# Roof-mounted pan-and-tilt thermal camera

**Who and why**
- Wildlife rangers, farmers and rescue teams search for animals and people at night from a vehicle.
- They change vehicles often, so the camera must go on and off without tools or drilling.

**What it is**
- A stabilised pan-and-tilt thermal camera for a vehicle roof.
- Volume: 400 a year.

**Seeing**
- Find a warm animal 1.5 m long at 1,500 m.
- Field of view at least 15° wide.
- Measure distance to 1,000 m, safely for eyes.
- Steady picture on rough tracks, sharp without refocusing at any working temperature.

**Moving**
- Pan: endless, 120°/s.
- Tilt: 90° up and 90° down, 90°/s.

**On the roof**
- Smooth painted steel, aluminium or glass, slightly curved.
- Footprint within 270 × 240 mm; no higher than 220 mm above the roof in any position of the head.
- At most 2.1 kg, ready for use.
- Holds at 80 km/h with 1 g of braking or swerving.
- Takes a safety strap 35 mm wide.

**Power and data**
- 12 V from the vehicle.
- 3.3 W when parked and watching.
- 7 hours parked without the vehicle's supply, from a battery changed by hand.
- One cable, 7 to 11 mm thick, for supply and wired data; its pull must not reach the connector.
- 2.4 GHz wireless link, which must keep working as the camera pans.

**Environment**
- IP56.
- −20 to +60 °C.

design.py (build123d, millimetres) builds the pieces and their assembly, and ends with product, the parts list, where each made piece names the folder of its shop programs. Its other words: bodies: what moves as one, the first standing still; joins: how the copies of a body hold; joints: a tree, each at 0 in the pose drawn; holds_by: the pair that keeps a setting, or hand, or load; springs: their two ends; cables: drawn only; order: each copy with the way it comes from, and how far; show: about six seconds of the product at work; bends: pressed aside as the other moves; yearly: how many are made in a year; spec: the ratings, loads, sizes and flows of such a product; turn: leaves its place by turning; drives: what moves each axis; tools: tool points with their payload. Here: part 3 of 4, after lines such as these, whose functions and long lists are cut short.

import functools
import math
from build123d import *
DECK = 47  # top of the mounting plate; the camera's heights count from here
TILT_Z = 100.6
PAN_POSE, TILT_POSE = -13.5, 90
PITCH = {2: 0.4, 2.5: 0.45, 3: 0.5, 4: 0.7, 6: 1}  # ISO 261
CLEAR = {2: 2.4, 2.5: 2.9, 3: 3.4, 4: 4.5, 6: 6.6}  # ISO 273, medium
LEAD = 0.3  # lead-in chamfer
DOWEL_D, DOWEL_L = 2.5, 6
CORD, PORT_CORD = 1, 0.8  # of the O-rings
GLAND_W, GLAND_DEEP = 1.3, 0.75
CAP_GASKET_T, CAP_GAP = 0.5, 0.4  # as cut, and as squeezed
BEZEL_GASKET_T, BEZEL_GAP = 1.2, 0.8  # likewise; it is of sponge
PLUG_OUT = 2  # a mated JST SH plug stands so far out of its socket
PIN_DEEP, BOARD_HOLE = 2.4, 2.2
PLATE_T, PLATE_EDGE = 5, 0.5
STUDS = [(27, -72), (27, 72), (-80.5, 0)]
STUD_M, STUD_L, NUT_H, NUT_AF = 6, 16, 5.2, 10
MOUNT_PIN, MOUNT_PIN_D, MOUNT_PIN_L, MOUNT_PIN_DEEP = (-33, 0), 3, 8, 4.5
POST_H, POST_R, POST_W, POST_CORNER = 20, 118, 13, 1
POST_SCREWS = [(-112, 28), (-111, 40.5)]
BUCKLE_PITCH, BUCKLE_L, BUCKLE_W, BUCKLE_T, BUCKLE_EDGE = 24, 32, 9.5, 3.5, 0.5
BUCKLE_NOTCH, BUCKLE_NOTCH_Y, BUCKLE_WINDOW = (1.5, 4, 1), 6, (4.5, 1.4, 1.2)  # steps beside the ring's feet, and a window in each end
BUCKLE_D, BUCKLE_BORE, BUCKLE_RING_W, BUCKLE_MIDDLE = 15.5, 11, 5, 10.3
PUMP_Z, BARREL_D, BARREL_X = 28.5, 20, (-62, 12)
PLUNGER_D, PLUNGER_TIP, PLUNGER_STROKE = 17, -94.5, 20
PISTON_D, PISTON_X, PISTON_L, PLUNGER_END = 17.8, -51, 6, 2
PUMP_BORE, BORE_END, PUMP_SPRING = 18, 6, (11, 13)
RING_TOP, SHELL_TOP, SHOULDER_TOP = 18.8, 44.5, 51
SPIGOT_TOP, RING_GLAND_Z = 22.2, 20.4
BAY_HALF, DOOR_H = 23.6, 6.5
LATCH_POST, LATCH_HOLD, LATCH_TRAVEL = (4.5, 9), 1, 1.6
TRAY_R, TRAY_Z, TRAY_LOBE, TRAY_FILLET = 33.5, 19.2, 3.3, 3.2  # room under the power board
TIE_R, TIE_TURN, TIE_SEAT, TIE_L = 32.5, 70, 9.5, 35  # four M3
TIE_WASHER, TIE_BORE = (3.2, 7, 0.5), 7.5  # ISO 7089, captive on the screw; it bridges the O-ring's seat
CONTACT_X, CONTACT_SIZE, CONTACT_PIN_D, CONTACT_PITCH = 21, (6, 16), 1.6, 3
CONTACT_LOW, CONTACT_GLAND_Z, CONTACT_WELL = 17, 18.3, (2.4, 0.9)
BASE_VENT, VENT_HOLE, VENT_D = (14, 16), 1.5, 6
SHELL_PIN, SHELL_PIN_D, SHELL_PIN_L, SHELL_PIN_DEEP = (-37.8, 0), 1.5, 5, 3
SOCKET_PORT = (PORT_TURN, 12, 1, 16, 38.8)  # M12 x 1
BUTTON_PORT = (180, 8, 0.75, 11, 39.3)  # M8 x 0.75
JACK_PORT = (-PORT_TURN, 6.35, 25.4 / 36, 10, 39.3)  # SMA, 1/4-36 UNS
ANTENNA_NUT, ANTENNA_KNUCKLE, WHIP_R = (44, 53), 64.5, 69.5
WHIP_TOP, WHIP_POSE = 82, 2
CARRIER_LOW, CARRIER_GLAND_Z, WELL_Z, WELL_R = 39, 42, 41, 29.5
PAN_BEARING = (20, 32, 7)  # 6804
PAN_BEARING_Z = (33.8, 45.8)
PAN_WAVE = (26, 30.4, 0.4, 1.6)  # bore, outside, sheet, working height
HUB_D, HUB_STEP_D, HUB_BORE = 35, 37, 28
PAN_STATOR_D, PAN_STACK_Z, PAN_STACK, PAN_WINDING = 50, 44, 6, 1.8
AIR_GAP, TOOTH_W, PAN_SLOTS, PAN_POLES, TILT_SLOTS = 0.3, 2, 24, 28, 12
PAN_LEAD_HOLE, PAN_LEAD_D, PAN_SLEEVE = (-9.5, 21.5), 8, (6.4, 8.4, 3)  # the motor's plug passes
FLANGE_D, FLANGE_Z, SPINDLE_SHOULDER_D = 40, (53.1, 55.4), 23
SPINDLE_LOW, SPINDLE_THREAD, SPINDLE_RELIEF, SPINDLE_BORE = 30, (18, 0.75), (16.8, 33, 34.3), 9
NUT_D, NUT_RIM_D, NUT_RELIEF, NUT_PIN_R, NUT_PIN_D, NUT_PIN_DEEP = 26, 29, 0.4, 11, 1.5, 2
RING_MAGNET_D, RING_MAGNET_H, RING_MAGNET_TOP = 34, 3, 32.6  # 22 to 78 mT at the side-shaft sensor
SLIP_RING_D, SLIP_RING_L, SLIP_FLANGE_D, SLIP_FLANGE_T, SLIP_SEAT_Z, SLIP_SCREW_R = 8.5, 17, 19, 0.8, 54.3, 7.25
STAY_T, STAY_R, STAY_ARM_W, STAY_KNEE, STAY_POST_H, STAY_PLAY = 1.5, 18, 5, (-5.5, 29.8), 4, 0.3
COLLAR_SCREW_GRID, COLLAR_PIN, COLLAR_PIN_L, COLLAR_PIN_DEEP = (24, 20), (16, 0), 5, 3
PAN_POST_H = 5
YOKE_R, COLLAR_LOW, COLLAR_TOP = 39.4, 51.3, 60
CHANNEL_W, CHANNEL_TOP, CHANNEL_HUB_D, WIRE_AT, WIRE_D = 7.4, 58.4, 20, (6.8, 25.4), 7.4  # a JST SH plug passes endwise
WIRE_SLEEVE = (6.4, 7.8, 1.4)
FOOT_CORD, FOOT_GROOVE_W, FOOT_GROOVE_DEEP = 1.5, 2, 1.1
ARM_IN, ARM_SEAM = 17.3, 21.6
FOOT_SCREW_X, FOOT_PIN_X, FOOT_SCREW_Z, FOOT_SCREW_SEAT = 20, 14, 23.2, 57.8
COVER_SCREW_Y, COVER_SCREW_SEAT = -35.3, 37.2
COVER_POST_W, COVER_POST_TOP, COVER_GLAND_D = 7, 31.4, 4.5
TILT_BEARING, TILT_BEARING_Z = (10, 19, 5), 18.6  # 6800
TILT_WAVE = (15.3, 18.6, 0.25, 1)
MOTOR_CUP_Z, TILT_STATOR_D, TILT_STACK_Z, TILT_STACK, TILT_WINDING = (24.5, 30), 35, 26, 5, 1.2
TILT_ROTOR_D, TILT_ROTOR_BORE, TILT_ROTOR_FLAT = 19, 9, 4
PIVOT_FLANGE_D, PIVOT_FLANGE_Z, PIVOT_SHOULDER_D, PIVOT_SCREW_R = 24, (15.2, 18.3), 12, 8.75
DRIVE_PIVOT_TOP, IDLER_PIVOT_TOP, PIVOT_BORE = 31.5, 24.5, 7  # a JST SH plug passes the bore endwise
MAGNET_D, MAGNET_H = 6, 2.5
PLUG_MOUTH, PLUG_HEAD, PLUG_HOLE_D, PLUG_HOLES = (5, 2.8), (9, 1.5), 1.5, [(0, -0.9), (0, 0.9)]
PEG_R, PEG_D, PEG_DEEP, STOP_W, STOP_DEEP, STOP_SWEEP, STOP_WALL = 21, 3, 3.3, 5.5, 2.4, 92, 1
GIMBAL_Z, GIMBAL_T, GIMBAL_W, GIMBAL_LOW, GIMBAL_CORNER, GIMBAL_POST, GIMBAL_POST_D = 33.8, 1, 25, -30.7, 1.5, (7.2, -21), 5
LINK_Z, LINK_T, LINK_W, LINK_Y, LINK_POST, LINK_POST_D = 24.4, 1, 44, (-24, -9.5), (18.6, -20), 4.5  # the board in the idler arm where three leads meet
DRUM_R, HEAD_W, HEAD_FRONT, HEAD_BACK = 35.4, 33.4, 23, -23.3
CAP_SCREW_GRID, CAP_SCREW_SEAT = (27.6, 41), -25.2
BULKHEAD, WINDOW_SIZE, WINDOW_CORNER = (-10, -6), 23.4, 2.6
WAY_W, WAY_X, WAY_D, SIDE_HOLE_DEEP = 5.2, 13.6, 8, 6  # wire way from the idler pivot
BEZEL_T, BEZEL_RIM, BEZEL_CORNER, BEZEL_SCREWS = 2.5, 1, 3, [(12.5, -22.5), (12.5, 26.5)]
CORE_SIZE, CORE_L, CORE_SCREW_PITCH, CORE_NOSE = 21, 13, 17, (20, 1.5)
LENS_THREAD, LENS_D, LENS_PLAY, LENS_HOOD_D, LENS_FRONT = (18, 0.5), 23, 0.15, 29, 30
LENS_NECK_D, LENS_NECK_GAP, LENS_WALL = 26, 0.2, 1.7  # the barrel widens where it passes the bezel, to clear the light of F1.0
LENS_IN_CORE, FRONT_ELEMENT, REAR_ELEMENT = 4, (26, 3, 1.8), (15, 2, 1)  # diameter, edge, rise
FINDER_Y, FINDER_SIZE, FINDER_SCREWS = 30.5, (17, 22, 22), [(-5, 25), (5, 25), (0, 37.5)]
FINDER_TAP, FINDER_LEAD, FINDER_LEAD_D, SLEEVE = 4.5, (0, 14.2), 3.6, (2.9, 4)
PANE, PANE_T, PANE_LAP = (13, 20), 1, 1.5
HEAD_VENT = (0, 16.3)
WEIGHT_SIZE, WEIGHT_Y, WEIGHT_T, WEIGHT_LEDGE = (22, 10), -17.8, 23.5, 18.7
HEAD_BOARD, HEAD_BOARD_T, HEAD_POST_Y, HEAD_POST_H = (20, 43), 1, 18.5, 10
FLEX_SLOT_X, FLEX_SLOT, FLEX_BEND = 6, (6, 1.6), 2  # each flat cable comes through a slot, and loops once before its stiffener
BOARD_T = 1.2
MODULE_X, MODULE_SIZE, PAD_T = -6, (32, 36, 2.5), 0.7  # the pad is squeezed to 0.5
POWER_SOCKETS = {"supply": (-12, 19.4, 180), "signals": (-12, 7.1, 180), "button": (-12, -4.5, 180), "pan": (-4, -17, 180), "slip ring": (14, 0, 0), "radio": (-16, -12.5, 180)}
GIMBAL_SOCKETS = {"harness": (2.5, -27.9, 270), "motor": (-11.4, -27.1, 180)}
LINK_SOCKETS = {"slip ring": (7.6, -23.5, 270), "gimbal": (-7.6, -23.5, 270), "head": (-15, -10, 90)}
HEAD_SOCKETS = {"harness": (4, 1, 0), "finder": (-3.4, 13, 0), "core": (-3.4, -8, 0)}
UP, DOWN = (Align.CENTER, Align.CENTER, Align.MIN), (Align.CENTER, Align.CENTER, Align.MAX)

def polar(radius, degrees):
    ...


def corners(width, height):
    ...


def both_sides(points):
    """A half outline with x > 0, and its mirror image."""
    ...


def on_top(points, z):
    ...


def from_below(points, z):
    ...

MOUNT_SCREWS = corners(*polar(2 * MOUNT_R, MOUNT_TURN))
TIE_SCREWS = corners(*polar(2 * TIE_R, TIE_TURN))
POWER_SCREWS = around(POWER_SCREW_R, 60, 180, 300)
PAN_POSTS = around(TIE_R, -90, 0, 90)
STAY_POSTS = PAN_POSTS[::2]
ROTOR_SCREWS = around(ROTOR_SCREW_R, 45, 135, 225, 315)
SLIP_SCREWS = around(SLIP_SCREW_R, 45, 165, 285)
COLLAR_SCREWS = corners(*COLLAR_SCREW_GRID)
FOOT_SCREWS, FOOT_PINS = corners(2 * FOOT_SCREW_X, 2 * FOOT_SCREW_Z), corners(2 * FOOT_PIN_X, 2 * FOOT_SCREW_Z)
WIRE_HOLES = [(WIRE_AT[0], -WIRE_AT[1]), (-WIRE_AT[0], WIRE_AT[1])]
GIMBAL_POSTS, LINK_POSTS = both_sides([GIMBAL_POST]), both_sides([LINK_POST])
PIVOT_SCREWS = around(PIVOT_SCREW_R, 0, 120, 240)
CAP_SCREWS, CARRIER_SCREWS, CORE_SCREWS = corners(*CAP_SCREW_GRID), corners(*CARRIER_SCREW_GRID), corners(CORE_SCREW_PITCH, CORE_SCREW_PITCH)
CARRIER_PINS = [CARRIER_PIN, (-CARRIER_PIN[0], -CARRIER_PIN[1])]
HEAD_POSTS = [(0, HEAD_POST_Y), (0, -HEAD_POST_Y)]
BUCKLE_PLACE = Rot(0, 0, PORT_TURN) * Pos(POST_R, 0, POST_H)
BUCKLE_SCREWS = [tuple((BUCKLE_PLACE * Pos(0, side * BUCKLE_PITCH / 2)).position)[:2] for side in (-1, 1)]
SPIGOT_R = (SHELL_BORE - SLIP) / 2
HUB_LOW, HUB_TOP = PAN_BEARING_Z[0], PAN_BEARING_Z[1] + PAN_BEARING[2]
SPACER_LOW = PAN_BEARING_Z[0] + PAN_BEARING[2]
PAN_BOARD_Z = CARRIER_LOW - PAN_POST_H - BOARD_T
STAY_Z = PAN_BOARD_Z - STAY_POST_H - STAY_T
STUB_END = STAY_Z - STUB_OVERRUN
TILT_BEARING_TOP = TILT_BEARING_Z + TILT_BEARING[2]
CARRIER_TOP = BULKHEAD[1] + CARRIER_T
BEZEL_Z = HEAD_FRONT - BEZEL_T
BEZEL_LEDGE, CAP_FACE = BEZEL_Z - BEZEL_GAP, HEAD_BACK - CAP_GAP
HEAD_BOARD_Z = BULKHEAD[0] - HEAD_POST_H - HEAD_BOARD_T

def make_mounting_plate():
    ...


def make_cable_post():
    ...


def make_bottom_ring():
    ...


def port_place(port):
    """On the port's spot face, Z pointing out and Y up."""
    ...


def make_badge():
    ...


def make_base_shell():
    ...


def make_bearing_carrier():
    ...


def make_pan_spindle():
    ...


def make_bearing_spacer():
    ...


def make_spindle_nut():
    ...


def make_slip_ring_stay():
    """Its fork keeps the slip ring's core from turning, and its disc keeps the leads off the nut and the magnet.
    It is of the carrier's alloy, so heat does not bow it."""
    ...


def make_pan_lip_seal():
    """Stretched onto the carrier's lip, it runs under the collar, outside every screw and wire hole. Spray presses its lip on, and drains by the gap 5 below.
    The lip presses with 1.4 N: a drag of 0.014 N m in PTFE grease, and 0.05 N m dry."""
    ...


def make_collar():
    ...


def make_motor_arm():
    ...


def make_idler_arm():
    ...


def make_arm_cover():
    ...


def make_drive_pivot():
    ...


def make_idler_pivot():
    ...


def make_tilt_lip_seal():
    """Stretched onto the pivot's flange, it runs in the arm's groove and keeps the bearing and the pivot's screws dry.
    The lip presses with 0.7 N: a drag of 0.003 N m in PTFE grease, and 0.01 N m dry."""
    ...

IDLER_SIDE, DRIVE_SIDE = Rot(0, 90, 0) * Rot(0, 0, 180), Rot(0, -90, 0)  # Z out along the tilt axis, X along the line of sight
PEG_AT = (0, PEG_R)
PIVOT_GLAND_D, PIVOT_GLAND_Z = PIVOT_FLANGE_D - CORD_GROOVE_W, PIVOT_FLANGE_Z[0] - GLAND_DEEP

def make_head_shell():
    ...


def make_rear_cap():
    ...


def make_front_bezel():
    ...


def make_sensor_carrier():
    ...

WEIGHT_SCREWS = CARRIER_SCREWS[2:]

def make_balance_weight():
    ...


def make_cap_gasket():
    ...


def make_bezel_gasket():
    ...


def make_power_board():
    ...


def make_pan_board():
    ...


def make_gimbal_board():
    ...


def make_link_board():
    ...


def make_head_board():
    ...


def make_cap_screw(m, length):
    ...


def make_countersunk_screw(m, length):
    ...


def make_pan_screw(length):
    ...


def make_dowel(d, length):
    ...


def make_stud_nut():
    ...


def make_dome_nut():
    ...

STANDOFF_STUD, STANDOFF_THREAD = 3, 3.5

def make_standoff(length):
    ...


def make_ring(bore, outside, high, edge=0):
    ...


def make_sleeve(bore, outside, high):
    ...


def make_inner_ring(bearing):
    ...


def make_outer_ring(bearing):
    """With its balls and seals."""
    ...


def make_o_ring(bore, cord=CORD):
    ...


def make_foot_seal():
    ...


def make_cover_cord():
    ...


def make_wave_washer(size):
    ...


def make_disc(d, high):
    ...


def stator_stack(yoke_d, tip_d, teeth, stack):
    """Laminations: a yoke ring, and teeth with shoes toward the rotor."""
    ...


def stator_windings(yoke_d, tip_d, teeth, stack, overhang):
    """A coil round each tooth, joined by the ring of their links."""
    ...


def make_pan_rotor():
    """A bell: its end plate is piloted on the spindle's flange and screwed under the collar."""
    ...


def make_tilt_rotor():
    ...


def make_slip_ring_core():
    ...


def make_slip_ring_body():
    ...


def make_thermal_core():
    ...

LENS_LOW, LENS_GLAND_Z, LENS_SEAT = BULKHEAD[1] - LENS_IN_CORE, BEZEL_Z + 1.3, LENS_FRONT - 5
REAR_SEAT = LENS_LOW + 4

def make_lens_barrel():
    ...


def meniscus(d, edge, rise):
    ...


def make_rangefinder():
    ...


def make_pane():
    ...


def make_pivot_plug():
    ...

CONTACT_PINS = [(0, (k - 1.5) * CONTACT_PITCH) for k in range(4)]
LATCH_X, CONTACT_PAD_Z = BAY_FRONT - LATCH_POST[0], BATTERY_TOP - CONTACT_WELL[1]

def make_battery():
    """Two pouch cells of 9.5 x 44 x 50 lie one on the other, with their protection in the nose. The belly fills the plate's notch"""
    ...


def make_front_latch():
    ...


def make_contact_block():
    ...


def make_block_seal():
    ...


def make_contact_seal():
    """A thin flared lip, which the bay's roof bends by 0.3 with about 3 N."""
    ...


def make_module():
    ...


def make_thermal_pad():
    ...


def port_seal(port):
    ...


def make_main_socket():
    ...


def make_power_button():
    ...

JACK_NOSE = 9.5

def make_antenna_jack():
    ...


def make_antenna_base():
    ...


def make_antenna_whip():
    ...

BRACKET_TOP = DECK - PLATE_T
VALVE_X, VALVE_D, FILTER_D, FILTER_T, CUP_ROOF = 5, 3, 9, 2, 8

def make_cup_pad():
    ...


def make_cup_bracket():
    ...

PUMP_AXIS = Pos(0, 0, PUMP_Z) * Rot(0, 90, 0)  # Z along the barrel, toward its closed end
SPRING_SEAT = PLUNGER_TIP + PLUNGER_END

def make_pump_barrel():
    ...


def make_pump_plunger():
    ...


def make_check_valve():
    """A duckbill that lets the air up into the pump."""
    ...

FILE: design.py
def make_cable_buckle():
    with BuildPart() as buckle:
        with BuildSketch():
            RectangleRounded(BUCKLE_W, BUCKLE_L, 1.5)
            with GridLocations(0, BUCKLE_PITCH, 1, 2):
                Circle(CLEAR[3] / 2, mode=Mode.SUBTRACT)
        extrude(amount=BUCKLE_T)
        fillet(buckle.faces().sort_by(Axis.Z)[-1].outer_wire().edges(), BUCKLE_EDGE)
        with Locations(*on_top(corners(BUCKLE_W - BUCKLE_NOTCH[0], 2 * BUCKLE_NOTCH_Y), BUCKLE_T)):
            Box(*BUCKLE_NOTCH, align=DOWN, mode=Mode.SUBTRACT)
        with BuildSketch(Plane.XZ.offset(BUCKLE_L / 2), Plane.XZ.offset(-BUCKLE_L / 2)):
            with Locations((0, BUCKLE_T / 2)):
                SlotOverall(*BUCKLE_WINDOW[:2])
        extrude(amount=BUCKLE_WINDOW[2], both=True, mode=Mode.SUBTRACT)
        with BuildSketch(Plane.YZ):
            Rectangle(BUCKLE_BORE, BUCKLE_MIDDLE - 4, align=(Align.CENTER, Align.MIN))
            with Locations((0, BUCKLE_MIDDLE)):
                Circle(BUCKLE_D / 2)
                with Locations((0, BUCKLE_D / 2 - 2)):  # thumb rest
                    Trapezoid(11.5, 3.2, 60)
                with Locations((0, BUCKLE_D - 2.5)):
                    Circle(7, mode=Mode.SUBTRACT)
                Circle(BUCKLE_BORE / 2, mode=Mode.SUBTRACT)
                with Locations((0, -BUCKLE_BORE / 2)):  # the tongue that grips the cable
                    Rectangle(2, 9, rotation=25)
        extrude(amount=BUCKLE_RING_W / 2, both=True)
    return buckle.part


# ================================================================ assembly
BASE = Pos(0, 0, DECK)
YOKE = BASE * Rot(0, 0, PAN_POSE)
NEAR = YOKE * Pos(0, 0, TILT_Z) * Rot(90, 0, 0)
FAR = YOKE * Pos(0, 0, TILT_Z) * Rot(0, 0, 180) * Rot(90, 0, 0)
HEAD = YOKE * Pos(0, 0, TILT_Z) * Rot(0, TILT_POSE, 0) * Location(Plane.YZ)

DRIVE, IDLER = HEAD * DRIVE_SIDE, HEAD * IDLER_SIDE
CUPS = [Pos(x, y) for x, y in STUDS]
SOCKET, BUTTON, JACK = (BASE * port_place(port) for port in (SOCKET_PORT, BUTTON_PORT, JACK_PORT))
HINGE = JACK * Pos(0, 0, WHIP_R - JACK_PORT[4])


def placed(frame, places, piece):
    return [frame * place * piece for place in places]


if __name__ == "__main__":
    cover, vent = make_arm_cover(), make_disc(VENT_D, 0.2)
    pan_stator = (HUB_D, PAN_STATOR_D, PAN_SLOTS, PAN_STACK)
    tilt_stator = (TILT_STATOR_D, TILT_ROTOR_D + 2 * AIR_GAP, TILT_SLOTS, TILT_STACK)
    assembly = Compound(children=[
        BASE * make_mounting_plate(),  # Mounting plate-1
        BASE * make_cable_post(),  # Cable post-1
        *placed(BASE, from_below(POST_SCREWS, -PLATE_T), make_cap_screw(3, 10)),  # Post screw
        BASE * BUCKLE_PLACE * make_cable_buckle(),  # Cable buckle-1
        *placed(BASE, on_top(BUCKLE_SCREWS, POST_H + BUCKLE_T), make_cap_screw(3, 8)),  # Buckle screw
        *[cup * make_cup_pad() for cup in CUPS],  # Cup pad
        *[cup * Pos(VALVE_X, 0, CUP_ROOF) * make_disc(FILTER_D, FILTER_T) for cup in CUPS],  # Cup filter
        *[cup * make_cup_bracket() for cup in CUPS],  # Cup bracket
        *[cup * make_pump_barrel() for cup in CUPS],  # Pump barrel
        *[cup * PUMP_AXIS * make_pump_plunger() for cup in CUPS],  # Pump plunger
        *[cup * PUMP_AXIS * Pos(0, 0, PISTON_X + PISTON_L / 2) * make_o_ring(PISTON_D - 2 * GLAND_DEEP) for cup in CUPS],  # Piston seal
        *[cup * PUMP_AXIS * Pos(0, 0, SPRING_SEAT) * make_ring(*PUMP_SPRING, BORE_END - SPRING_SEAT) for cup in CUPS],  # Pump spring
        *[cup * Pos(VALVE_X, 0, CUP_ROOF + FILTER_T) * make_check_valve() for cup in CUPS],  # Check valve
        *placed(BASE, on_top(STUDS, 0), make_stud_nut()),  # Stud nut
        *placed(BASE, [place * Rot(0, 0, 30) for place in on_top(STUDS, NUT_H)], make_dome_nut()),  # Dome nut
        *placed(BASE, from_below(MOUNT_SCREWS, -PLATE_T), make_cap_screw(4, 12)),  # Mount screw
        BASE * Pos(*MOUNT_PIN, -PLATE_T) * make_dowel(MOUNT_PIN_D, MOUNT_PIN_L),  # Mount pin-1

        BASE * make_bottom_ring(),  # Bottom ring-1
        BASE * make_base_shell(),  # Base shell-1
        BASE * make_badge(),  # Badge-1
        BASE * make_bearing_carrier(),  # Bearing carrier-1
        *[BASE * Pos(0, 0, z) * make_o_ring(2 * (SPIGOT_R - GLAND_DEEP)) for z in (RING_GLAND_Z, CARRIER_GLAND_Z)],  # Shell O-ring
        BASE * Pos(*SHELL_PIN, RING_TOP - PIN_DEEP) * make_dowel(SHELL_PIN_D, SHELL_PIN_L),  # Shell pin-1
        *placed(BASE, from_below(TIE_SCREWS, TIE_SEAT - TIE_WASHER[2]), make_cap_screw(3, TIE_L)),  # Tie screw
        *placed(BASE, from_below(TIE_SCREWS, TIE_SEAT), make_ring(*TIE_WASHER)),  # Tie washer
        *placed(BASE, on_top(TIE_SCREWS, TIE_SEAT + GLAND_W / 2), make_o_ring(3)),  # Tie screw seal
        BASE * make_battery(),  # Battery-1
        BASE * make_front_latch(),  # Front latch-1
        BASE * make_contact_block(),  # Battery contacts-1
        *placed(BASE * Pos(CONTACT_X, 0), on_top(CONTACT_PINS, CONTACT_PAD_Z), make_disc(CONTACT_PIN_D, SPIGOT_TOP - CONTACT_PAD_Z)),  # Contact pin
        BASE * Pos(0, 0, CONTACT_GLAND_Z) * make_block_seal(),  # Block seal-1
        BASE * Pos(0, 0, CONTACT_PAD_Z) * make_contact_seal(),  # Contact seal-1
        BASE * Pos(*BASE_VENT, TRAY_Z) * vent,  # Membrane vent-1
        BASE * Pos(MODULE_X, 0, TRAY_Z) * make_thermal_pad(),  # Thermal pad-1
        BASE * Pos(MODULE_X, 0, SPIGOT_TOP) * make_module(),  # Processor module-1
        BASE * Pos(0, 0, SPIGOT_TOP) * make_power_board(),  # Power board-1
        *placed(BASE, on_top(POWER_SCREWS, SPIGOT_TOP + BOARD_T), make_pan_screw(5)),  # Power board screw
        SOCKET * make_main_socket(),  # Main socket-1
        BUTTON * make_power_button(),  # Power button-1
        JACK * make_antenna_jack(),  # Antenna jack-1
        SOCKET * port_seal(SOCKET_PORT),  # Socket seal-1
        BUTTON * port_seal(BUTTON_PORT),  # Button seal-1
        JACK * port_seal(JACK_PORT),  # Jack seal-1
        JACK * make_antenna_base(),  # Antenna base-1
        HINGE * Rot(WHIP_POSE - 90, 0, 0) * make_antenna_whip(),  # Antenna whip-1

        *placed(BASE, from_below(PAN_POSTS, CARRIER_LOW), make_standoff(PAN_POST_H)),  # Pan board standoff
        BASE * Pos(0, 0, PAN_BOARD_Z) * make_pan_board(),  # Pan board-1
        *placed(BASE, from_below(PAN_POSTS[1:2], PAN_BOARD_Z), make_pan_screw(4)),  # Pan board screw
        *placed(BASE, from_below(STAY_POSTS, PAN_BOARD_Z), make_standoff(STAY_POST_H)),  # Stay standoff
        BASE * Pos(0, 0, STAY_Z) * make_slip_ring_stay(),  # Slip ring stay-1
        *placed(BASE, from_below(STAY_POSTS, STAY_Z), make_pan_screw(4)),  # Stay screw
        BASE * Pos(0, 0, PAN_STACK_Z) * stator_stack(*pan_stator),  # Pan stator-1
        BASE * Pos(0, 0, PAN_STACK_Z) * stator_windings(*pan_stator, PAN_WINDING),  # Pan windings-1
        BASE * Pos(*PAN_LEAD_HOLE, CARRIER_LOW - 0.5) * make_sleeve(*PAN_SLEEVE),  # Motor lead sleeve-1
        YOKE * make_pan_rotor(),  # Pan rotor-1
        *placed(YOKE, from_below(ROTOR_SCREWS, FLANGE_Z[0]), make_countersunk_screw(2, 4)),  # Rotor screw
        BASE * Pos(0, 0, SHOULDER_TOP) * make_pan_lip_seal(),  # Pan lip seal-1
        *[BASE * Pos(0, 0, z) * make_outer_ring(PAN_BEARING) for z in PAN_BEARING_Z],  # Pan bearing outer
        *[YOKE * Pos(0, 0, z) * make_inner_ring(PAN_BEARING) for z in PAN_BEARING_Z],  # Pan bearing inner
        BASE * Pos(0, 0, SPACER_LOW) * make_wave_washer(PAN_WAVE),  # Pan wave washer-1
        YOKE * make_pan_spindle(),  # Pan spindle-1
        YOKE * make_bearing_spacer(),  # Bearing spacer-1
        YOKE * make_spindle_nut(),  # Spindle nut-1
        YOKE * Pos(0, 0, RING_MAGNET_TOP - RING_MAGNET_H) * make_ring(NUT_D, RING_MAGNET_D, RING_MAGNET_H, LEAD),  # Pan encoder magnet-1
        YOKE * Pos(0, 0, SLIP_SEAT_Z) * make_slip_ring_body(),  # Slip ring body-1
        BASE * make_slip_ring_core(),  # Slip ring core-1
        *placed(YOKE, on_top(SLIP_SCREWS, SLIP_SEAT_Z + SLIP_FLANGE_T), make_pan_screw(4)),  # Slip ring screw

        YOKE * make_collar(),  # Collar-1
        YOKE * Pos(*COLLAR_PIN, FLANGE_Z[1] + COLLAR_PIN_DEEP - COLLAR_PIN_L) * make_dowel(DOWEL_D, COLLAR_PIN_L),  # Collar pin-1
        *placed(YOKE, from_below(COLLAR_SCREWS, FLANGE_Z[0]), make_countersunk_screw(2, 5)),  # Collar screw
        *[YOKE * Location((0, 0, COLLAR_TOP - FOOT_GROOVE_DEEP + FOOT_CORD / 2), (0, 0, turn)) * make_foot_seal() for turn in (180, 0)],  # Foot seal
        *placed(YOKE, on_top(WIRE_HOLES, COLLAR_TOP - WIRE_SLEEVE[2]), make_sleeve(*WIRE_SLEEVE)),  # Collar sleeve
        *placed(YOKE, on_top(FOOT_PINS, COLLAR_TOP - PIN_DEEP), make_dowel(DOWEL_D, DOWEL_L)),  # Arm pin
        *placed(YOKE, from_below(FOOT_SCREWS, FOOT_SCREW_SEAT), make_cap_screw(2.5, 8)),  # Arm screw
        NEAR * make_motor_arm(),  # Motor arm-1
        FAR * make_idler_arm(),  # Idler arm-1
        *[arm * Pos(0, 0, ARM_SEAM - GLAND_DEEP + CORD / 2) * make_cover_cord() for arm in (NEAR, FAR)],  # Cover cord
        *[arm * cover for arm in (NEAR, FAR)],  # Arm cover
        *[arm * Pos(0, COVER_SCREW_Y, COVER_SCREW_SEAT) * make_cap_screw(2, 10) for arm in (NEAR, FAR)],  # Cover screw
        *[arm * Pos(0, COVER_SCREW_Y, COVER_POST_TOP - GLAND_DEEP + CORD / 2) * make_o_ring(2) for arm in (NEAR, FAR)],  # Cover screw seal

        *[arm * Pos(0, 0, TILT_BEARING_Z) * make_outer_ring(TILT_BEARING) for arm in (NEAR, FAR)],  # Tilt bearing outer
        *[side * Pos(0, 0, TILT_BEARING_Z) * make_inner_ring(TILT_BEARING) for side in (DRIVE, IDLER)],  # Tilt bearing inner
        FAR * Pos(0, 0, TILT_BEARING_TOP) * make_wave_washer(TILT_WAVE),  # Tilt wave washer-1
        *[side * Pos(0, 0, HEAD_W / 2) * make_tilt_lip_seal() for side in (DRIVE, IDLER)],  # Tilt lip seal
        NEAR * Pos(0, 0, TILT_STACK_Z) * stator_stack(*tilt_stator),  # Tilt stator-1
        NEAR * Pos(0, 0, TILT_STACK_Z) * stator_windings(*tilt_stator, TILT_WINDING),  # Tilt windings-1
        DRIVE * Pos(0, 0, TILT_STACK_Z) * make_tilt_rotor(),  # Tilt rotor-1
        DRIVE * Pos(0, 0, DRIVE_PIVOT_TOP - MAGNET_H) * make_disc(MAGNET_D, MAGNET_H),  # Tilt encoder magnet-1
        NEAR * Pos(0, 0, GIMBAL_Z) * make_gimbal_board(),  # Gimbal board-1
        *placed(NEAR, on_top(GIMBAL_POSTS, GIMBAL_Z + GIMBAL_T), make_pan_screw(5)),  # Gimbal board screw
        FAR * Pos(0, 0, LINK_Z) * make_link_board(),  # Link board-1
        *placed(FAR, on_top(LINK_POSTS, LINK_Z + LINK_T), make_pan_screw(4)),  # Link board screw
        DRIVE * make_drive_pivot(),  # Drive pivot-1
        IDLER * make_idler_pivot(),  # Idler pivot-1
        *[side * Pos(0, 0, PIVOT_GLAND_Z + CORD / 2) * make_o_ring(PIVOT_GLAND_D - CORD) for side in (DRIVE, IDLER)],  # Pivot seal
        *[screw for side in (DRIVE, IDLER) for screw in placed(side, on_top(PIVOT_SCREWS, PIVOT_FLANGE_Z[1]), make_countersunk_screw(2, 6))],  # Pivot screw
        IDLER * Pos(0, 0, IDLER_PIVOT_TOP) * make_pivot_plug(),  # Pivot plug-1
        IDLER * Pos(*PEG_AT, HEAD_W / 2 - PEG_DEEP) * make_dowel(PEG_D, DOWEL_L),  # Stop peg-1
        IDLER * Pos(*PEG_AT, ARM_IN + 1) * make_o_ring(PEG_D - 0.2),  # Stop pad-1

        HEAD * make_head_shell(),  # Head shell-1
        HEAD * Pos(0, 0, BULKHEAD[1]) * make_sensor_carrier(),  # Sensor carrier-1
        *placed(HEAD, on_top(CARRIER_PINS, CARRIER_TOP - DOWEL_L - 0.5), make_dowel(DOWEL_D, DOWEL_L)),  # Carrier pin
        *placed(HEAD, on_top(CARRIER_SCREWS[:2], CARRIER_TOP), make_cap_screw(2, 6)),  # Carrier screw
        HEAD * Pos(*FINDER_LEAD, BULKHEAD[0]) * make_ring(*SLEEVE, CARRIER_TOP - BULKHEAD[0]),  # Lead sleeve-1
        HEAD * Pos(0, 0, CARRIER_TOP) * make_balance_weight(),  # Balance weight-1
        *placed(HEAD, on_top(WEIGHT_SCREWS, CARRIER_TOP + WEIGHT_LEDGE), make_cap_screw(2, 25)),  # Weight screw
        HEAD * Pos(0, 0, BULKHEAD[1]) * make_thermal_core(),  # Thermal core-1
        *placed(HEAD, on_top(CORE_SCREWS, CARRIER_TOP), make_cap_screw(2, 5)),  # Core screw
        HEAD * make_lens_barrel(),  # Lens barrel-1
        HEAD * Pos(0, 0, LENS_SEAT) * meniscus(*FRONT_ELEMENT),  # Front element-1
        HEAD * Pos(0, 0, REAR_SEAT) * meniscus(*REAR_ELEMENT),  # Rear element-1
        HEAD * Pos(0, 0, LENS_GLAND_Z) * make_o_ring(LENS_NECK_D - 2 * GLAND_DEEP),  # Lens O-ring-1
        HEAD * Pos(0, FINDER_Y, CARRIER_TOP) * make_rangefinder(),  # Rangefinder-1
        *placed(HEAD, from_below(FINDER_SCREWS, BULKHEAD[1]), make_countersunk_screw(2, 6)),  # Rangefinder screw
        HEAD * Pos(0, 0, BEZEL_LEDGE - (BEZEL_GASKET_T - BEZEL_GAP) / 2) * make_bezel_gasket(),  # Bezel gasket-1
        HEAD * Pos(0, 0, BEZEL_Z) * make_front_bezel(),  # Front bezel-1
        HEAD * Pos(0, FINDER_Y, HEAD_FRONT - PANE_T) * make_pane(),  # Rangefinder window-1
        HEAD * Pos(*HEAD_VENT, BEZEL_Z - 0.2) * vent,  # Membrane vent-2
        *placed(HEAD, on_top(both_sides(BEZEL_SCREWS), HEAD_FRONT), make_countersunk_screw(2, 6)),  # Bezel screw
        *placed(HEAD, from_below(HEAD_POSTS, BULKHEAD[0]), make_standoff(HEAD_POST_H)),  # Head board standoff
        HEAD * Pos(0, 0, HEAD_BOARD_Z) * make_head_board(),  # Head board-1
        *placed(HEAD, from_below(HEAD_POSTS, HEAD_BOARD_Z), make_pan_screw(4)),  # Head board screw
        HEAD * Pos(0, 0, CAP_FACE - (CAP_GASKET_T - CAP_GAP) / 2) * make_cap_gasket(),  # Cap gasket-1
        HEAD * make_rear_cap(),  # Rear cap-1
        *placed(HEAD, from_below(CAP_SCREWS, CAP_SCREW_SEAT), make_cap_screw(2, 6)),  # Cap screw
    ])


# ================================================================ product
def spot(frame, *point):
    return [round(v, 2) for v in (frame * Pos(*point)).position]


def way(frame, *direction):
    return [round(v, 4) for v in ((frame * Pos(*direction)).position - frame.position).normalized()]


def copies(name, count, first=1):
    return [f"{name}-{k}" for k in range(first, first + count)]


def put(names, frame=BASE, side=(0, 0, 1), travel=30):
    return {"put": [names] if isinstance(names, str) else names, "from": way(frame, *side), "travel": travel}


def made(folder, material="aluminium 6061-T6", finish="#2e2f32 anodised aluminium", **more):
    return {"folder": folder, "material": material, "finish": finish, **more}


def bought(name, material, finish, grams, **more):
    return {"bought": name, "material": material, "finish": finish, "grams": grams, **more}


def screw(name, finish="stainless steel"):
    return {"bought": name, "finish": finish}


def thread(male, d, pitch, start, end, at=(0, 0)):
    return {"male": male, "d": d, "pitch": pitch, "from": [*at, start], "to": [*at, end]}


def standoff(length):
    return bought(f"male-female hexagon standoff M2 x {length} + 3, 4 across flats, brass", "brass", "brass", round(0.116 * length, 1),
                  threads=[thread(True, 2, PITCH[2], 0, -STANDOFF_STUD), thread(False, 2, PITCH[2], length, length - STANDOFF_THREAD)])


def cable(d, finish, *points):
    return {"d": d, "finish": finish, "through": [[body, spot(frame, *at), way(frame, *heading)] for body, frame, at, heading in points]}


def leads(pitch, *colours):
    """Single leads side by side: the finish of each, and how far it lies from their middle."""
    return [(f"{colour} rubber", (k - (len(colours) - 1) / 2) * pitch) for k, colour in enumerate(colours)]


def plug_in(body, frame, socket, z, leaving=False, aside=0):
    """A cable's point in the mouth of a side-entry socket."""
    x, y, turn = socket
    return body, frame, tuple(Vector(x, y, z) + Vector(polar(aside, turn + 90))), (*polar(1 if leaving else -1, turn), 0)


PUMP_CUP = "pump suction cup 3 in with check valve, return spring, bracket and M6 stud, 70 N"
PAN_MOTOR = "frameless outer-rotor gimbal motor 5006, 24 slots, 28 poles, flanged bell, 12 V, 0.1 N m at 0.5 A, peak 0.25 N m"
TILT_MOTOR = "frameless torque motor 35 x 5, bore 9, 12 slots, 14 poles, 12 V, 0.04 N m at 0.35 A, peak 0.1 N m"
SLIP_RING = "capsule slip ring 8.5 x 17 with flange, 12 circuits of 1 A, gold on gold, AWG 32 leads with plugs"
BATTERY = "sealed lithium-ion battery pack 7.4 V 3.2 Ah, hard case, IP67, with protection, thermistor, toe and sprung latch"
PAN_BEARINGS = "ball bearing 6804-ZZ, 20 x 32 x 7, non-contact shields, low-torque grease"
TILT_BEARINGS = "stainless ball bearing 6800-ZZ C3, 10 x 19 x 5, non-contact shields, low-torque grease"
CONTACTS = "sealed spring contact block, 4 pins, 3 A, stroke 1.5, IP67"
MAIN_SOCKET = "sealed push-pull socket, 12 pins, M12 x 1, 30 V 2 A, IP67, with O-ring"
POWER_BUTTON = "sealed latching push switch M8 x 0.75, 24 V 3 A, IP67, with O-ring"
ANTENNA_JACK = "sealed SMA bulkhead jack 1/4-36 with O-ring and U.FL lead"
# The lens's two glasses cancel the growth of its barrel: focused once at 20 C, it moves 0.012 at -20 or +60 C, in a depth of focus of 0.02
LENS = "passively athermalised thermal imaging lens 25 mm F1.0, focus drift under 0.3 um/K from -40 to +80 C, M18 x 0.5"
ANTENNA = "hinged 2.4 GHz antenna, 108 long, SMA plug, with torque hinge"
BLACK, BLUE, BLACK_STAINLESS = "black plastic", "#1e62d6 plastic", "#2a2a2c stainless steel"

X, Y, Z, BACK, BELOW = (1, 0, 0), (0, 1, 0), (0, 0, 1), (-1, 0, 0), (0, 0, -1)
SIGNAL_MOUTH, POWER_MOUTH, PAN_MOUTH = SPIGOT_TOP + BOARD_T + 1.5, SPIGOT_TOP + BOARD_T + 1.1, PAN_BOARD_Z - 1.1
GIMBAL_MOUTH, HEAD_MOUTH, FLEX_MOUTH = GIMBAL_Z - 1.5, HEAD_BOARD_Z - 1.5, HEAD_BOARD_Z - 0.7
WIRE_RUN = math.hypot(*WIRE_AT)
CHANNEL = YOKE * Rot(0, 0, math.degrees(math.atan2(*reversed(WIRE_HOLES[0]))))  # X along the collar's channel, toward the motor arm
CHANNEL_Z, LANE, BEND = CHANNEL_TOP - 0.8, 1.45, 4.6
LINK_MOUTH = LINK_Z + LINK_T + 1.5
PHASES = ("yellow", "green", "blue")
THIN_WIRE = 0.5
SLIP_COLOURS = ("red", "red", "black", "black", "white", "grey", "yellow", "orange", "green", "blue", "white", "grey")
FINDER_RUN = [((0, FINDER_Y - FINDER_SIZE[1] / 2, CARRIER_TOP + 7), (0, -1, 0)), ((*FINDER_LEAD, CARRIER_TOP + 1), BELOW), ((*FINDER_LEAD, BULKHEAD[0] - 0.5), BELOW)]
# Service loops in the base, as (place, heading), and the way that their leads lie side by side if that is not level
SUPPLY_LOOP = [((-19.5, 9.8, 33.5), (1, 0, 0.2), Z), ((-13, 16, 35), (0, 1, 0.15), (0.5, 0, 0.85)), ((-19, 21.5, 36), BACK, Y), ((-24.8, 20.3, 30), BELOW, Y), ((-19, 19.4, 24.5), X, Y)]
SIGNAL_LOOP = [((-19.5, 11, 29.6), (1, 0.3, 0)), ((-13.5, 19.5, 29.3), (0, 1, -0.1)), ((-20, 26, 27.6), (-1, 0, -0.2)), ((-27.8, 18, 25.2), (0, -1, -0.1)), ((-18, 7.1, 24.9), X)]
BUTTON_LOOP = [((-22.8, -5, 33.3), (0.1, -1, 0.4)), ((-15, -16.5, 37), (1, -1, 0)), ((-12, -19.5, 33), BELOW), ((-15.5, -16.5, 29), (-1, 1, -0.1)), ((-20.5, -10, 26.5), (0, 1, -0.3))]
RADIO_LOOP = [((-21, -9, 28), (1, 0.5, -0.4)), ((-17.5, -2, 26.4), Y), ((-22, 2.5, 26.5), BACK), ((-26.5, -3, 26.6), (0, -1, -0.1)), ((-25.3, -8.8, 25.2), (0.4, -1, -0.1))]
PAN_LOOP = [((-13, -17, 24.5), BACK), ((-23.5, -20.5, 28), Z), ((-13, -24.2, 31.7), X)]
SLIP_LOOP = [((0, -2.2, 24.2), (0, -1, 0)), ((3.5, -11, 25.9), (1, -1, 0.1)), ((13.5, -15.5, 26.3), X), ((22.5, -8.5, 25.6), Y)]
# The tilt motor's leads leave the windings beside the gimbal board, and loop to its edge
PHASE_LOOP = [((-13.2, -7.6, 31.7), (-0.87, -0.5, 0)), ((-16, -9.3, 31.7), (-0.87, -0.5, 0)), ((-20, -14.5, 28.5), (-0.4, -0.7, -0.6)), ((-21, -21.5, 25.5), (0.1, -1, 0)),
              ((-19.3, -26.3, 28.7), (0.4, -0.4, 1), (0.5, -0.85, 0))]


def looped(loop, aside=0, across=None, body="base", frame=BASE):
    """A lead's points along a loop; it lies aside of the loop's line, to its left or along across."""
    sideways = lambda heading, own=across: Vector(own) if own else Vector(Z).cross(Vector(heading)).normalized()
    return [(body, frame, tuple(Vector(at) + aside * sideways(heading, *own)), heading) for at, heading, *own in loop]


def plugged(body, frame, socket, z, aside):
    """A lead's way straight through its plug."""
    x, y, turn = socket
    back = Vector(x, y) + Vector(polar(PLUG_OUT, turn))
    return [plug_in(body, frame, mouth, z, aside=aside) for mouth in ((back.X, back.Y, turn), socket)]


def slip_ring_lead(k):
    """The twelve leave the stub in two layers, and spread to one row at the plug."""
    place = k - (len(SLIP_COLOURS) - 1) / 2
    aside, rise = place * THIN_WIRE / 2, (-1) ** k * THIN_WIRE / 2
    return [("base", BASE, (aside, -rise, STUB_END), BELOW), *looped(SLIP_LOOP, aside, frame=BASE * Pos(0, 0, rise)), *plugged("base", BASE, POWER_SOCKETS["slip ring"], SIGNAL_MOUTH, -place)]


def flex_loop(name):
    """A flat cable's way through its slot in the head board, over, and straight into its socket."""
    y, crown = HEAD_SOCKETS[name][1], FLEX_MOUTH - 2 * FLEX_BEND
    bends = [(0, HEAD_BOARD_Z + HEAD_BOARD_T + 0.5, BELOW), (0, crown + FLEX_BEND, BELOW), (1, crown, BACK), (2, crown + FLEX_BEND, Z), (3, FLEX_MOUTH, BACK)]
    return [*(("head", HEAD, (FLEX_SLOT_X - k * FLEX_BEND, y, z), heading) for k, z, heading in bends), plug_in("head", HEAD, HEAD_SOCKETS[name], FLEX_MOUTH)]


def from_slip_ring(lane):
    return [("yoke", CHANNEL, (0, lane, CHANNEL_Z - BEND), Z), ("yoke", CHANNEL, (-BEND, lane, CHANNEL_Z), BACK)]


def up_the_arm(toward, lane):
    return [("yoke", CHANNEL, (toward * (WIRE_RUN - BEND + 1), lane, CHANNEL_Z), (toward, 0, 0)), ("yoke", CHANNEL, (toward * (WIRE_RUN + 1), lane, CHANNEL_Z + BEND), Z)]


def to_gimbal_board(lane):
    x, y = WIRE_AT[0] + lane - 1, GIMBAL_SOCKETS["harness"][1]
    mouth = GIMBAL_Z - 4.3
    return [("yoke", NEAR, (x, y - BEND, mouth - PLUG_OUT - BEND + 1), Y), ("yoke", NEAR, (x, y, mouth - PLUG_OUT + 1), Z), ("yoke", NEAR, (x, y, mouth), Z)]


def into_the_head(side):
    """From the link board round a slack loop, through the hollow pivot and along the shell's wall."""
    x, y, _ = LINK_SOCKETS["head"]
    return [plug_in("yoke", FAR, LINK_SOCKETS["head"], LINK_MOUTH, True, side), ("yoke", FAR, (x - side, 4, 29), (0, 1, 0.25)),
            ("yoke", FAR, (x / 2, 12 + side, 32), (1, 0, 0.2)), ("yoke", FAR, (side, 5.5, 33), (0, -1, 0)),
            ("head", IDLER, (0, side, IDLER_PIVOT_TOP + PLUG_HEAD[1] + 0.5), BELOW), ("head", IDLER, (0, side, WAY_X - 0.8 + BEND), BELOW),
            ("head", IDLER, (-BEND, side, WAY_X - 0.8), BACK), ("head", IDLER, (HEAD_MOUTH + BEND, side, WAY_X - 0.8), BACK),
            ("head", HEAD, (WAY_X - 0.8 - BEND, -side, HEAD_MOUTH), BACK), ("head", HEAD, (HEAD_SOCKETS["harness"][0], -side, HEAD_MOUTH), BACK)]


def reverse(points):
    return [(body, frame, at, tuple(-v for v in heading)) for body, frame, at, heading in reversed(points)]


product = {
    "name": "Vehicle-roof PTZ thermal camera",
    "yearly": 400,
    "pieces": {
        "Mounting plate": made("mounting_plate"),
        "Cable post": made("cable_post"),
        "Bottom ring": made("bottom_ring"),
        "Base shell": made("base_shell"),
        "Bearing carrier": made("bearing_carrier"),

        "Pan spindle": made("pan_spindle", finish="aluminium", threads=[thread(True, *SPINDLE_THREAD, SPINDLE_LOW, SPINDLE_RELIEF[1])]),
        "Bearing spacer": made("bearing_spacer", finish="aluminium"),
        "Spindle nut": made("spindle_nut", "brass C360", "brass", threads=[thread(False, *SPINDLE_THREAD, SPINDLE_LOW, HUB_LOW)]),
        "Collar": made("collar"),
        "Motor arm": made("motor_arm"),
        "Idler arm": made("idler_arm"),
        "Arm cover": made("arm_cover"),
        "Drive pivot": made("drive_pivot", "stainless steel 303", "stainless steel"),
        "Idler pivot": made("idler_pivot", "stainless steel 303", "stainless steel"),
        "Head shell": made("head_shell"),
        "Rear cap": made("rear_cap"),
        "Front bezel": made("front_bezel"),
        "Sensor carrier": made("sensor_carrier", finish="aluminium"),
        "Balance weight": made("balance_weight", "brass C360", "brass"),
        "Cap gasket": made("cap_gasket", "silicone", "black rubber"),
        "Bezel gasket": made("bezel_gasket", "foam", "black rubber"),  # closed-cell silicone sponge
        "Pan lip seal": made("pan_lip_seal", "silicone", "black rubber"),  # both of 50 Shore A
        "Tilt lip seal": made("tilt_lip_seal", "silicone", "black rubber"),
        "Slip ring stay": made("slip_ring_stay"),
        "Power board": made("power_board", "FR4", "green plastic"),
        "Pan board": made("pan_board", "FR4", "green plastic"),
        "Gimbal board": made("gimbal_board", "FR4", "green plastic"),
        "Link board": made("link_board", "FR4", "green plastic"),
        "Head board": made("head_board", "FR4", "green plastic"),

        "Pan stator": bought(PAN_MOTOR, "laminated silicon steel", "steel", 24),
        "Pan windings": bought(PAN_MOTOR, "copper", "copper", 11),
        "Pan rotor": bought(PAN_MOTOR, "steel bell with neodymium magnets", "nickel", 46),
        "Tilt stator": bought(TILT_MOTOR, "laminated silicon steel", "steel", 14),
        "Tilt windings": bought(TILT_MOTOR, "copper", "copper", 8),
        "Tilt rotor": bought(TILT_MOTOR, "steel ring with neodymium magnets", "nickel", 8),
        # Balls and shields count to the outer ring
        "Pan bearing outer": bought(PAN_BEARINGS, "bearing steel 100Cr6", "bright steel", 11),
        "Pan bearing inner": bought(PAN_BEARINGS, "bearing steel 100Cr6", "bright steel", 7),
        "Tilt bearing outer": bought(TILT_BEARINGS, "stainless steel 440C", "stainless steel", 3.6),
        "Tilt bearing inner": bought(TILT_BEARINGS, "stainless steel 440C", "stainless steel", 1.8),
        "Pan wave washer": bought("wave spring washer 30.4 x 26 x 0.4, free height 3, 50 N at 1.6", "spring steel", "bright steel", 0.74, flexible=True),
        "Tilt wave washer": bought("wave spring washer for bearing 626, 18.6 x 15.3 x 0.25, free height 2, 25 N at 1", "spring steel", "bright steel", 0.17, flexible=True),
        "Pan encoder magnet": bought("encoder ring magnet 34 x 26 x 3, magnetised across, neodymium N42", "neodymium", "nickel", 8.5),
        "Tilt encoder magnet": bought("encoder disc magnet 6 x 2.5, magnetised across, neodymium N35", "neodymium", "nickel", 0.53),
        "Slip ring body": bought(SLIP_RING, "PC", BLACK, 4),
        "Slip ring core": bought(SLIP_RING, "PC", "gold", 2),

        "Thermal core": bought("thermal camera core 640 x 512, 12 um, 50 Hz, with shutter, 5 V 0.9 W", "aluminium", "aluminium", 12,
                               threads=[thread(False, *LENS_THREAD, CORE_NOSE[1], -LENS_IN_CORE - 1.5), *(thread(False, 2, PITCH[2], 0, -4, at) for at in CORE_SCREWS)]),
        "Lens barrel": bought(LENS, "aluminium", "black paint", 12, threads=[thread(True, *LENS_THREAD, LENS_LOW, 1)]),
        "Front element": bought(LENS, "chalcogenide glass", "#3a3148 chrome", 7.5),
        "Rear element": bought(LENS, "germanium", "#3a3148 chrome", 2),
        "Rangefinder": bought("laser rangefinder module 905 nm, class 1, 1200 m, UART, 3.3 V 0.3 W", "aluminium", "black paint", 10,
                              threads=[thread(False, 2, PITCH[2], 0, FINDER_TAP, (x, y - FINDER_Y)) for x, y in FINDER_SCREWS]),
        "Rangefinder window": bought("coated glass window 20 x 13 x 1", "glass", "clear", 0.6),
        "Processor module": bought("vision processor module 2 TOPS with Wi-Fi, Bluetooth and Ethernet, 32 x 36, 5 V 1.6 W", "FR4 and nickel silver", "nickel", 6),
        "Thermal pad": bought("self-adhesive soft thermal pad 28 x 32 x 0.7, 6 W/mK", "silicone", "#8aa4c8 rubber", 1.8),
        "Battery": bought(BATTERY, "PC-ABS", "#2e2f32 plastic", 113),
        "Front latch": bought(BATTERY, "PC-ABS", "#2e2f32 plastic", 1.4),
        "Contact seal": bought(BATTERY, "silicone", "black rubber", 0.04),
        "Battery contacts": bought(CONTACTS, "PA6-GF30", BLACK, 0.5),
        "Contact pin": bought(CONTACTS, "brass", "gold", 0.1),
        "Block seal": bought(CONTACTS, "silicone", "black rubber", 0.03),
        "Socket seal": bought(MAIN_SOCKET, "silicone", "black rubber", 0.02),
        "Button seal": bought(POWER_BUTTON, "silicone", "black rubber", 0.02),
        "Jack seal": bought(ANTENNA_JACK, "silicone", "black rubber", 0.01),
        "Main socket": bought(MAIN_SOCKET, "brass, nickel plated", "nickel", 8, threads=[thread(True, *SOCKET_PORT[1:3], 0, -7)]),
        "Power button": bought(POWER_BUTTON, "stainless steel", BLACK_STAINLESS, 3, threads=[thread(True, *BUTTON_PORT[1:3], 0, -7)]),
        "Antenna jack": bought(ANTENNA_JACK, "brass, gold plated", "gold", 3,
                               threads=[thread(True, *JACK_PORT[1:3], 0, -5), thread(True, *JACK_PORT[1:3], 2.5, JACK_NOSE)]),
        "Antenna base": bought(ANTENNA, "PC", "#2e2f32 plastic", 4, threads=[thread(False, *JACK_PORT[1:3], ANTENNA_NUT[0] - JACK_PORT[4], JACK_NOSE)]),
        "Antenna whip": bought(ANTENNA, "TPE", "#2e2f32 plastic", 5),

        "Cup pad": bought(PUMP_CUP, "rubber NR", "#303033 rubber", 55),
        "Cup filter": bought(PUMP_CUP, "HDPE", "white plastic", 0.1),
        "Cup bracket": bought(PUMP_CUP, "steel", "#2a2a2c paint", 60, threads=[thread(True, STUD_M, PITCH[STUD_M], BRACKET_TOP, BRACKET_TOP + STUD_L)]),
        "Pump barrel": bought(PUMP_CUP, "ABS", BLUE, 10),
        "Pump plunger": bought(PUMP_CUP, "ABS", BLUE, 6),
        "Piston seal": bought(PUMP_CUP, "rubber NBR", "black rubber", 0.05),
        "Pump spring": bought(PUMP_CUP, "spring steel", "bright steel", 4),
        "Check valve": bought(PUMP_CUP, "silicone", "#c86432 rubber", 0.02),
        "Cable buckle": bought("screw-mount cable buckle for 7 to 11 mm", "PA6", "#2e2f32 plastic", 2),
        "Badge": bought("self-adhesive blank badge 25.6 x 8.6 x 0.4", "PC", "#2e2f32 plastic", 0.1),

        "Shell O-ring": {"bought": "ORING 70x1"},
        "Lens O-ring": {"bought": "ORING 24.5x1"},  # its drag also keeps the focus as set
        "Pivot seal": {"bought": "ORING 21.5x1"},
        "Tie screw seal": {"bought": "ORING 3x1"},
        "Cover screw seal": {"bought": "ORING 2x1"},
        "Stop pad": {"bought": "ORING 2.8x1"},
        "Foot seal": bought("O-ring 40 x 1.5, laid in a D-shaped groove", "silicone", "black rubber", 0.27),
        "Cover cord": bought("silicone sealing cord 1 mm, 177 long", "silicone", "black rubber", 0.15),
        "Pivot plug": bought("slit silicone grommet for a bore of 7, two ways", "silicone", "#c86432 rubber", 0.3),
        "Motor lead sleeve": bought("slit silicone sleeve 8.4 x 6.4, 3 long", "silicone", "black rubber", 0.08),
        "Collar sleeve": bought("slit silicone sleeve 7.8 x 6.4, 1.4 long", "silicone", "black rubber", 0.02),
        "Lead sleeve": bought("silicone sleeve 4 x 2.9, 6.5 long", "silicone", "black rubber", 0.05),
        "Membrane vent": bought("adhesive PTFE membrane vent 6", "PTFE laminate with adhesive ring", "white plastic", 0.01),
        "Pan board standoff": standoff(PAN_POST_H),
        "Stay standoff": standoff(STAY_POST_H),
        "Head board standoff": standoff(HEAD_POST_H),

        # The dome nuts lock the stud nuts. Every screw and port thread takes threadlocker, which the joins leave out
        "Stud nut": screw("ISO4032 M6", "chrome"),
        "Dome nut": screw("DIN1587 M6", "chrome"),
        "Mount screw": screw("ISO4762 M4x12"),
        "Post screw": screw("ISO4762 M3x10"),
        "Buckle screw": screw("ISO4762 M3x8", BLACK_STAINLESS),
        "Tie screw": screw("ISO4762 M3x35"),
        "Tie washer": screw("ISO7089 M3"),
        "Arm screw": screw("ISO4762 M2.5x8"),
        "Cover screw": screw("ISO4762 M2x10", BLACK_STAINLESS),
        "Collar screw": screw("ISO10642 M2x5"),
        "Rotor screw": screw("ISO10642 M2x4"),
        "Cap screw": screw("ISO4762 M2x6", BLACK_STAINLESS),
        "Carrier screw": screw("ISO4762 M2x6"),
        "Core screw": screw("ISO4762 M2x5"),
        "Weight screw": screw("ISO4762 M2x25"),
        "Bezel screw": screw("ISO10642 M2x6", BLACK_STAINLESS),
        "Pivot screw": screw("ISO10642 M2x6"),
        "Rangefinder screw": screw("ISO10642 M2x6"),
        "Power board screw": screw("ISO7045 M2x5"),
        "Gimbal board screw": screw("ISO7045 M2x5"),
        "Pan board screw": screw("ISO7045 M2x4"),
        "Link board screw": screw("ISO7045 M2x4"),
        "Stay screw": screw("ISO7045 M2x4"),
        "Head board screw": screw("ISO7045 M2x4"),
        "Slip ring screw": screw("ISO7045 M2x4"),
        "Mount pin": screw("ISO2338 3x8"),
        "Shell pin": screw("ISO2338 1.5x5"),
        "Collar pin": screw("ISO2338 2.5x5"),
        "Arm pin": screw("ISO2338 2.5x6"),
        "Carrier pin": screw("ISO2338 2.5x6"),
        "Stop peg": screw("ISO2338 3x6"),
    },
    "bodies": {
        "base": ["Mounting plate-1"],
        "yoke": ["Collar-1", "Collar pin-1", "Pan spindle-1", "Pan rotor-1", "Bearing spacer-1", "Spindle nut-1", "Pan encoder magnet-1", "Slip ring body-1",
                 "Motor arm-1", "Idler arm-1", "Tilt stator-1", "Tilt windings-1", "Tilt wave washer-1", "Gimbal board-1",
                 *copies("Pan bearing inner", 2), *copies("Slip ring screw", 3), *copies("Collar screw", 4), *copies("Foot seal", 2), *copies("Arm pin", 4),
                 *copies("Arm screw", 4), *copies("Cover cord", 2), *copies("Arm cover", 2), *copies("Cover screw", 2), *copies("Tilt bearing outer", 2),
                 *copies("Cover screw seal", 2), *copies("Collar sleeve", 2), *copies("Gimbal board screw", 2), *copies("Rotor screw", 4),
                 "Link board-1", *copies("Link board screw", 2)],
        "head": ["Head shell-1", "Rear cap-1", "Front bezel-1", "Sensor carrier-1", "Balance weight-1", "Thermal core-1", "Lens barrel-1", "Front element-1",
                 "Rear element-1", "Lens O-ring-1", "Rangefinder-1", "Rangefinder window-1", "Lead sleeve-1", "Membrane vent-2", "Bezel gasket-1", "Cap gasket-1", "Head board-1",
                 "Drive pivot-1", "Idler pivot-1", "Pivot plug-1", "Stop peg-1", "Stop pad-1", "Tilt rotor-1", "Tilt encoder magnet-1",
                 *copies("Tilt bearing inner", 2), *copies("Tilt lip seal", 2), *copies("Pivot seal", 2), *copies("Pivot screw", 6), *copies("Carrier pin", 2), *copies("Carrier screw", 2), *copies("Weight screw", 2),
                 *copies("Core screw", 4), *copies("Rangefinder screw", 3), *copies("Bezel screw", 4), *copies("Head board standoff", 2),
                 *copies("Head board screw", 2), *copies("Cap screw", 4)],
        "whip": ["Antenna whip-1"],
        "front latch": ["Front latch-1"],
        **{f"plunger {k}": [f"Pump plunger-{k}", f"Piston seal-{k}"] for k in (1, 2, 3)},
    },
    "joins": [
        ["Mount pin-1", "Mounting plate-1", "press"], ["Stop peg-1", "Head shell-1", "press"],
        *([part, "Collar-1", "press"] for part in ["Collar pin-1", *copies("Arm pin", 4), *copies("Collar sleeve", 2)]),
        *([pin, "Head shell-1", "press"] for pin in copies("Carrier pin", 2)),
        ["Pan bearing outer-2", "Bearing carrier-1", "press"], ["Pan lip seal-1", "Bearing carrier-1", "press"],
        ["Tilt lip seal-1", "Drive pivot-1", "press"], ["Tilt lip seal-2", "Idler pivot-1", "press"],
        ["Tilt bearing outer-1", "Motor arm-1", "glue"], ["Tilt bearing inner-1", "Drive pivot-1", "press"], ["Tilt bearing inner-2", "Idler pivot-1", "press"],
        ["Pivot plug-1", "Idler pivot-1", "press"], ["Stop pad-1", "Stop peg-1", "press"],
        ["Pan stator-1", "Bearing carrier-1", "glue"], ["Badge-1", "Base shell-1", "glue"], ["Pan encoder magnet-1", "Spindle nut-1", "glue"],
        ["Tilt stator-1", "Motor arm-1", "glue"], ["Tilt rotor-1", "Drive pivot-1", "glue"], ["Tilt encoder magnet-1", "Drive pivot-1", "glue"],
        ["Rangefinder window-1", "Front bezel-1", "glue"], ["Membrane vent-1", "Bottom ring-1", "glue"], ["Membrane vent-2", "Front bezel-1", "glue"],
        ["Shell pin-1", "Bottom ring-1", "glue"], ["Spindle nut-1", "Pan spindle-1", "glue"],  # retaining compound and threadlocker
        ["Thermal pad-1", "Bottom ring-1", "glue"], ["Lead sleeve-1", "Sensor carrier-1", "press"], ["Motor lead sleeve-1", "Bearing carrier-1", "press"],
        ["Front latch-1", "Bottom ring-1", "snap"],
        ["Processor module-1", "Power board-1", "solder"], ["Battery contacts-1", "Power board-1", "solder"],
    ],
    "joints": [
        {"name": "pan", "type": "hinge", "on": "base", "moves": "yoke", "at": spot(BASE, 0, 0, HUB_TOP), "axis": [0, 0, 1]},
        {"name": "tilt", "type": "hinge", "on": "yoke", "moves": "head", "at": spot(HEAD, 0, 0, 0), "axis": way(NEAR, *Z), "range": [TILT_POSE - 90, TILT_POSE + 90]},
        {"name": "antenna", "type": "hinge", "on": "base", "moves": "whip", "at": spot(HINGE, 0, 0, 0), "axis": way(HINGE, *X), "range": [-WHIP_POSE, 90 - WHIP_POSE],
         "holds_by": ["Antenna whip-1", "Antenna base-1"]},
        {"name": "front latch", "type": "slide", "on": "base", "moves": "front latch", "at": spot(BASE, LATCH_X, 0, DOOR_H / 2), "axis": list(BACK),
         "range": [0, LATCH_TRAVEL]},  # its spring lies inside the battery
        *({"name": f"pump {k}", "type": "slide", "on": "base", "moves": f"plunger {k}", "at": spot(cup, PISTON_X, 0, PUMP_Z), "axis": list(X), "range": [0, PLUNGER_STROKE]}
          for k, cup in enumerate(CUPS, 1)),
    ],
    "bends": [["Pan lip seal-1", "Collar-1"], ["Tilt lip seal-1", "Motor arm-1"], ["Tilt lip seal-2", "Idler arm-1"]],  # the lips are drawn as moulded
    "springs": [{"copy": f"Pump spring-{k}", "from": [f"plunger {k}", spot(cup, SPRING_SEAT, 0, PUMP_Z)], "to": ["base", spot(cup, BORE_END, 0, PUMP_Z)]} for k, cup in enumerate(CUPS, 1)],
    "drives": [  # the peaks need the 12 V lead; the battery gives the rated torques, and six tenths of the peaks
        {"joint": "pan", "by": ["Pan stator-1", "Pan rotor-1"], "rated": 0.1, "peak": 0.25, "speed": 120, "brake": False},
        {"joint": "tilt", "by": ["Tilt stator-1", "Tilt rotor-1"], "rated": 0.04, "peak": 0.1, "speed": 90, "brake": False},
    ],
    "tools": [{"on": "Lens barrel-1", "at": spot(HEAD, 0, 0, LENS_FRONT), "payload_kg": 0}],
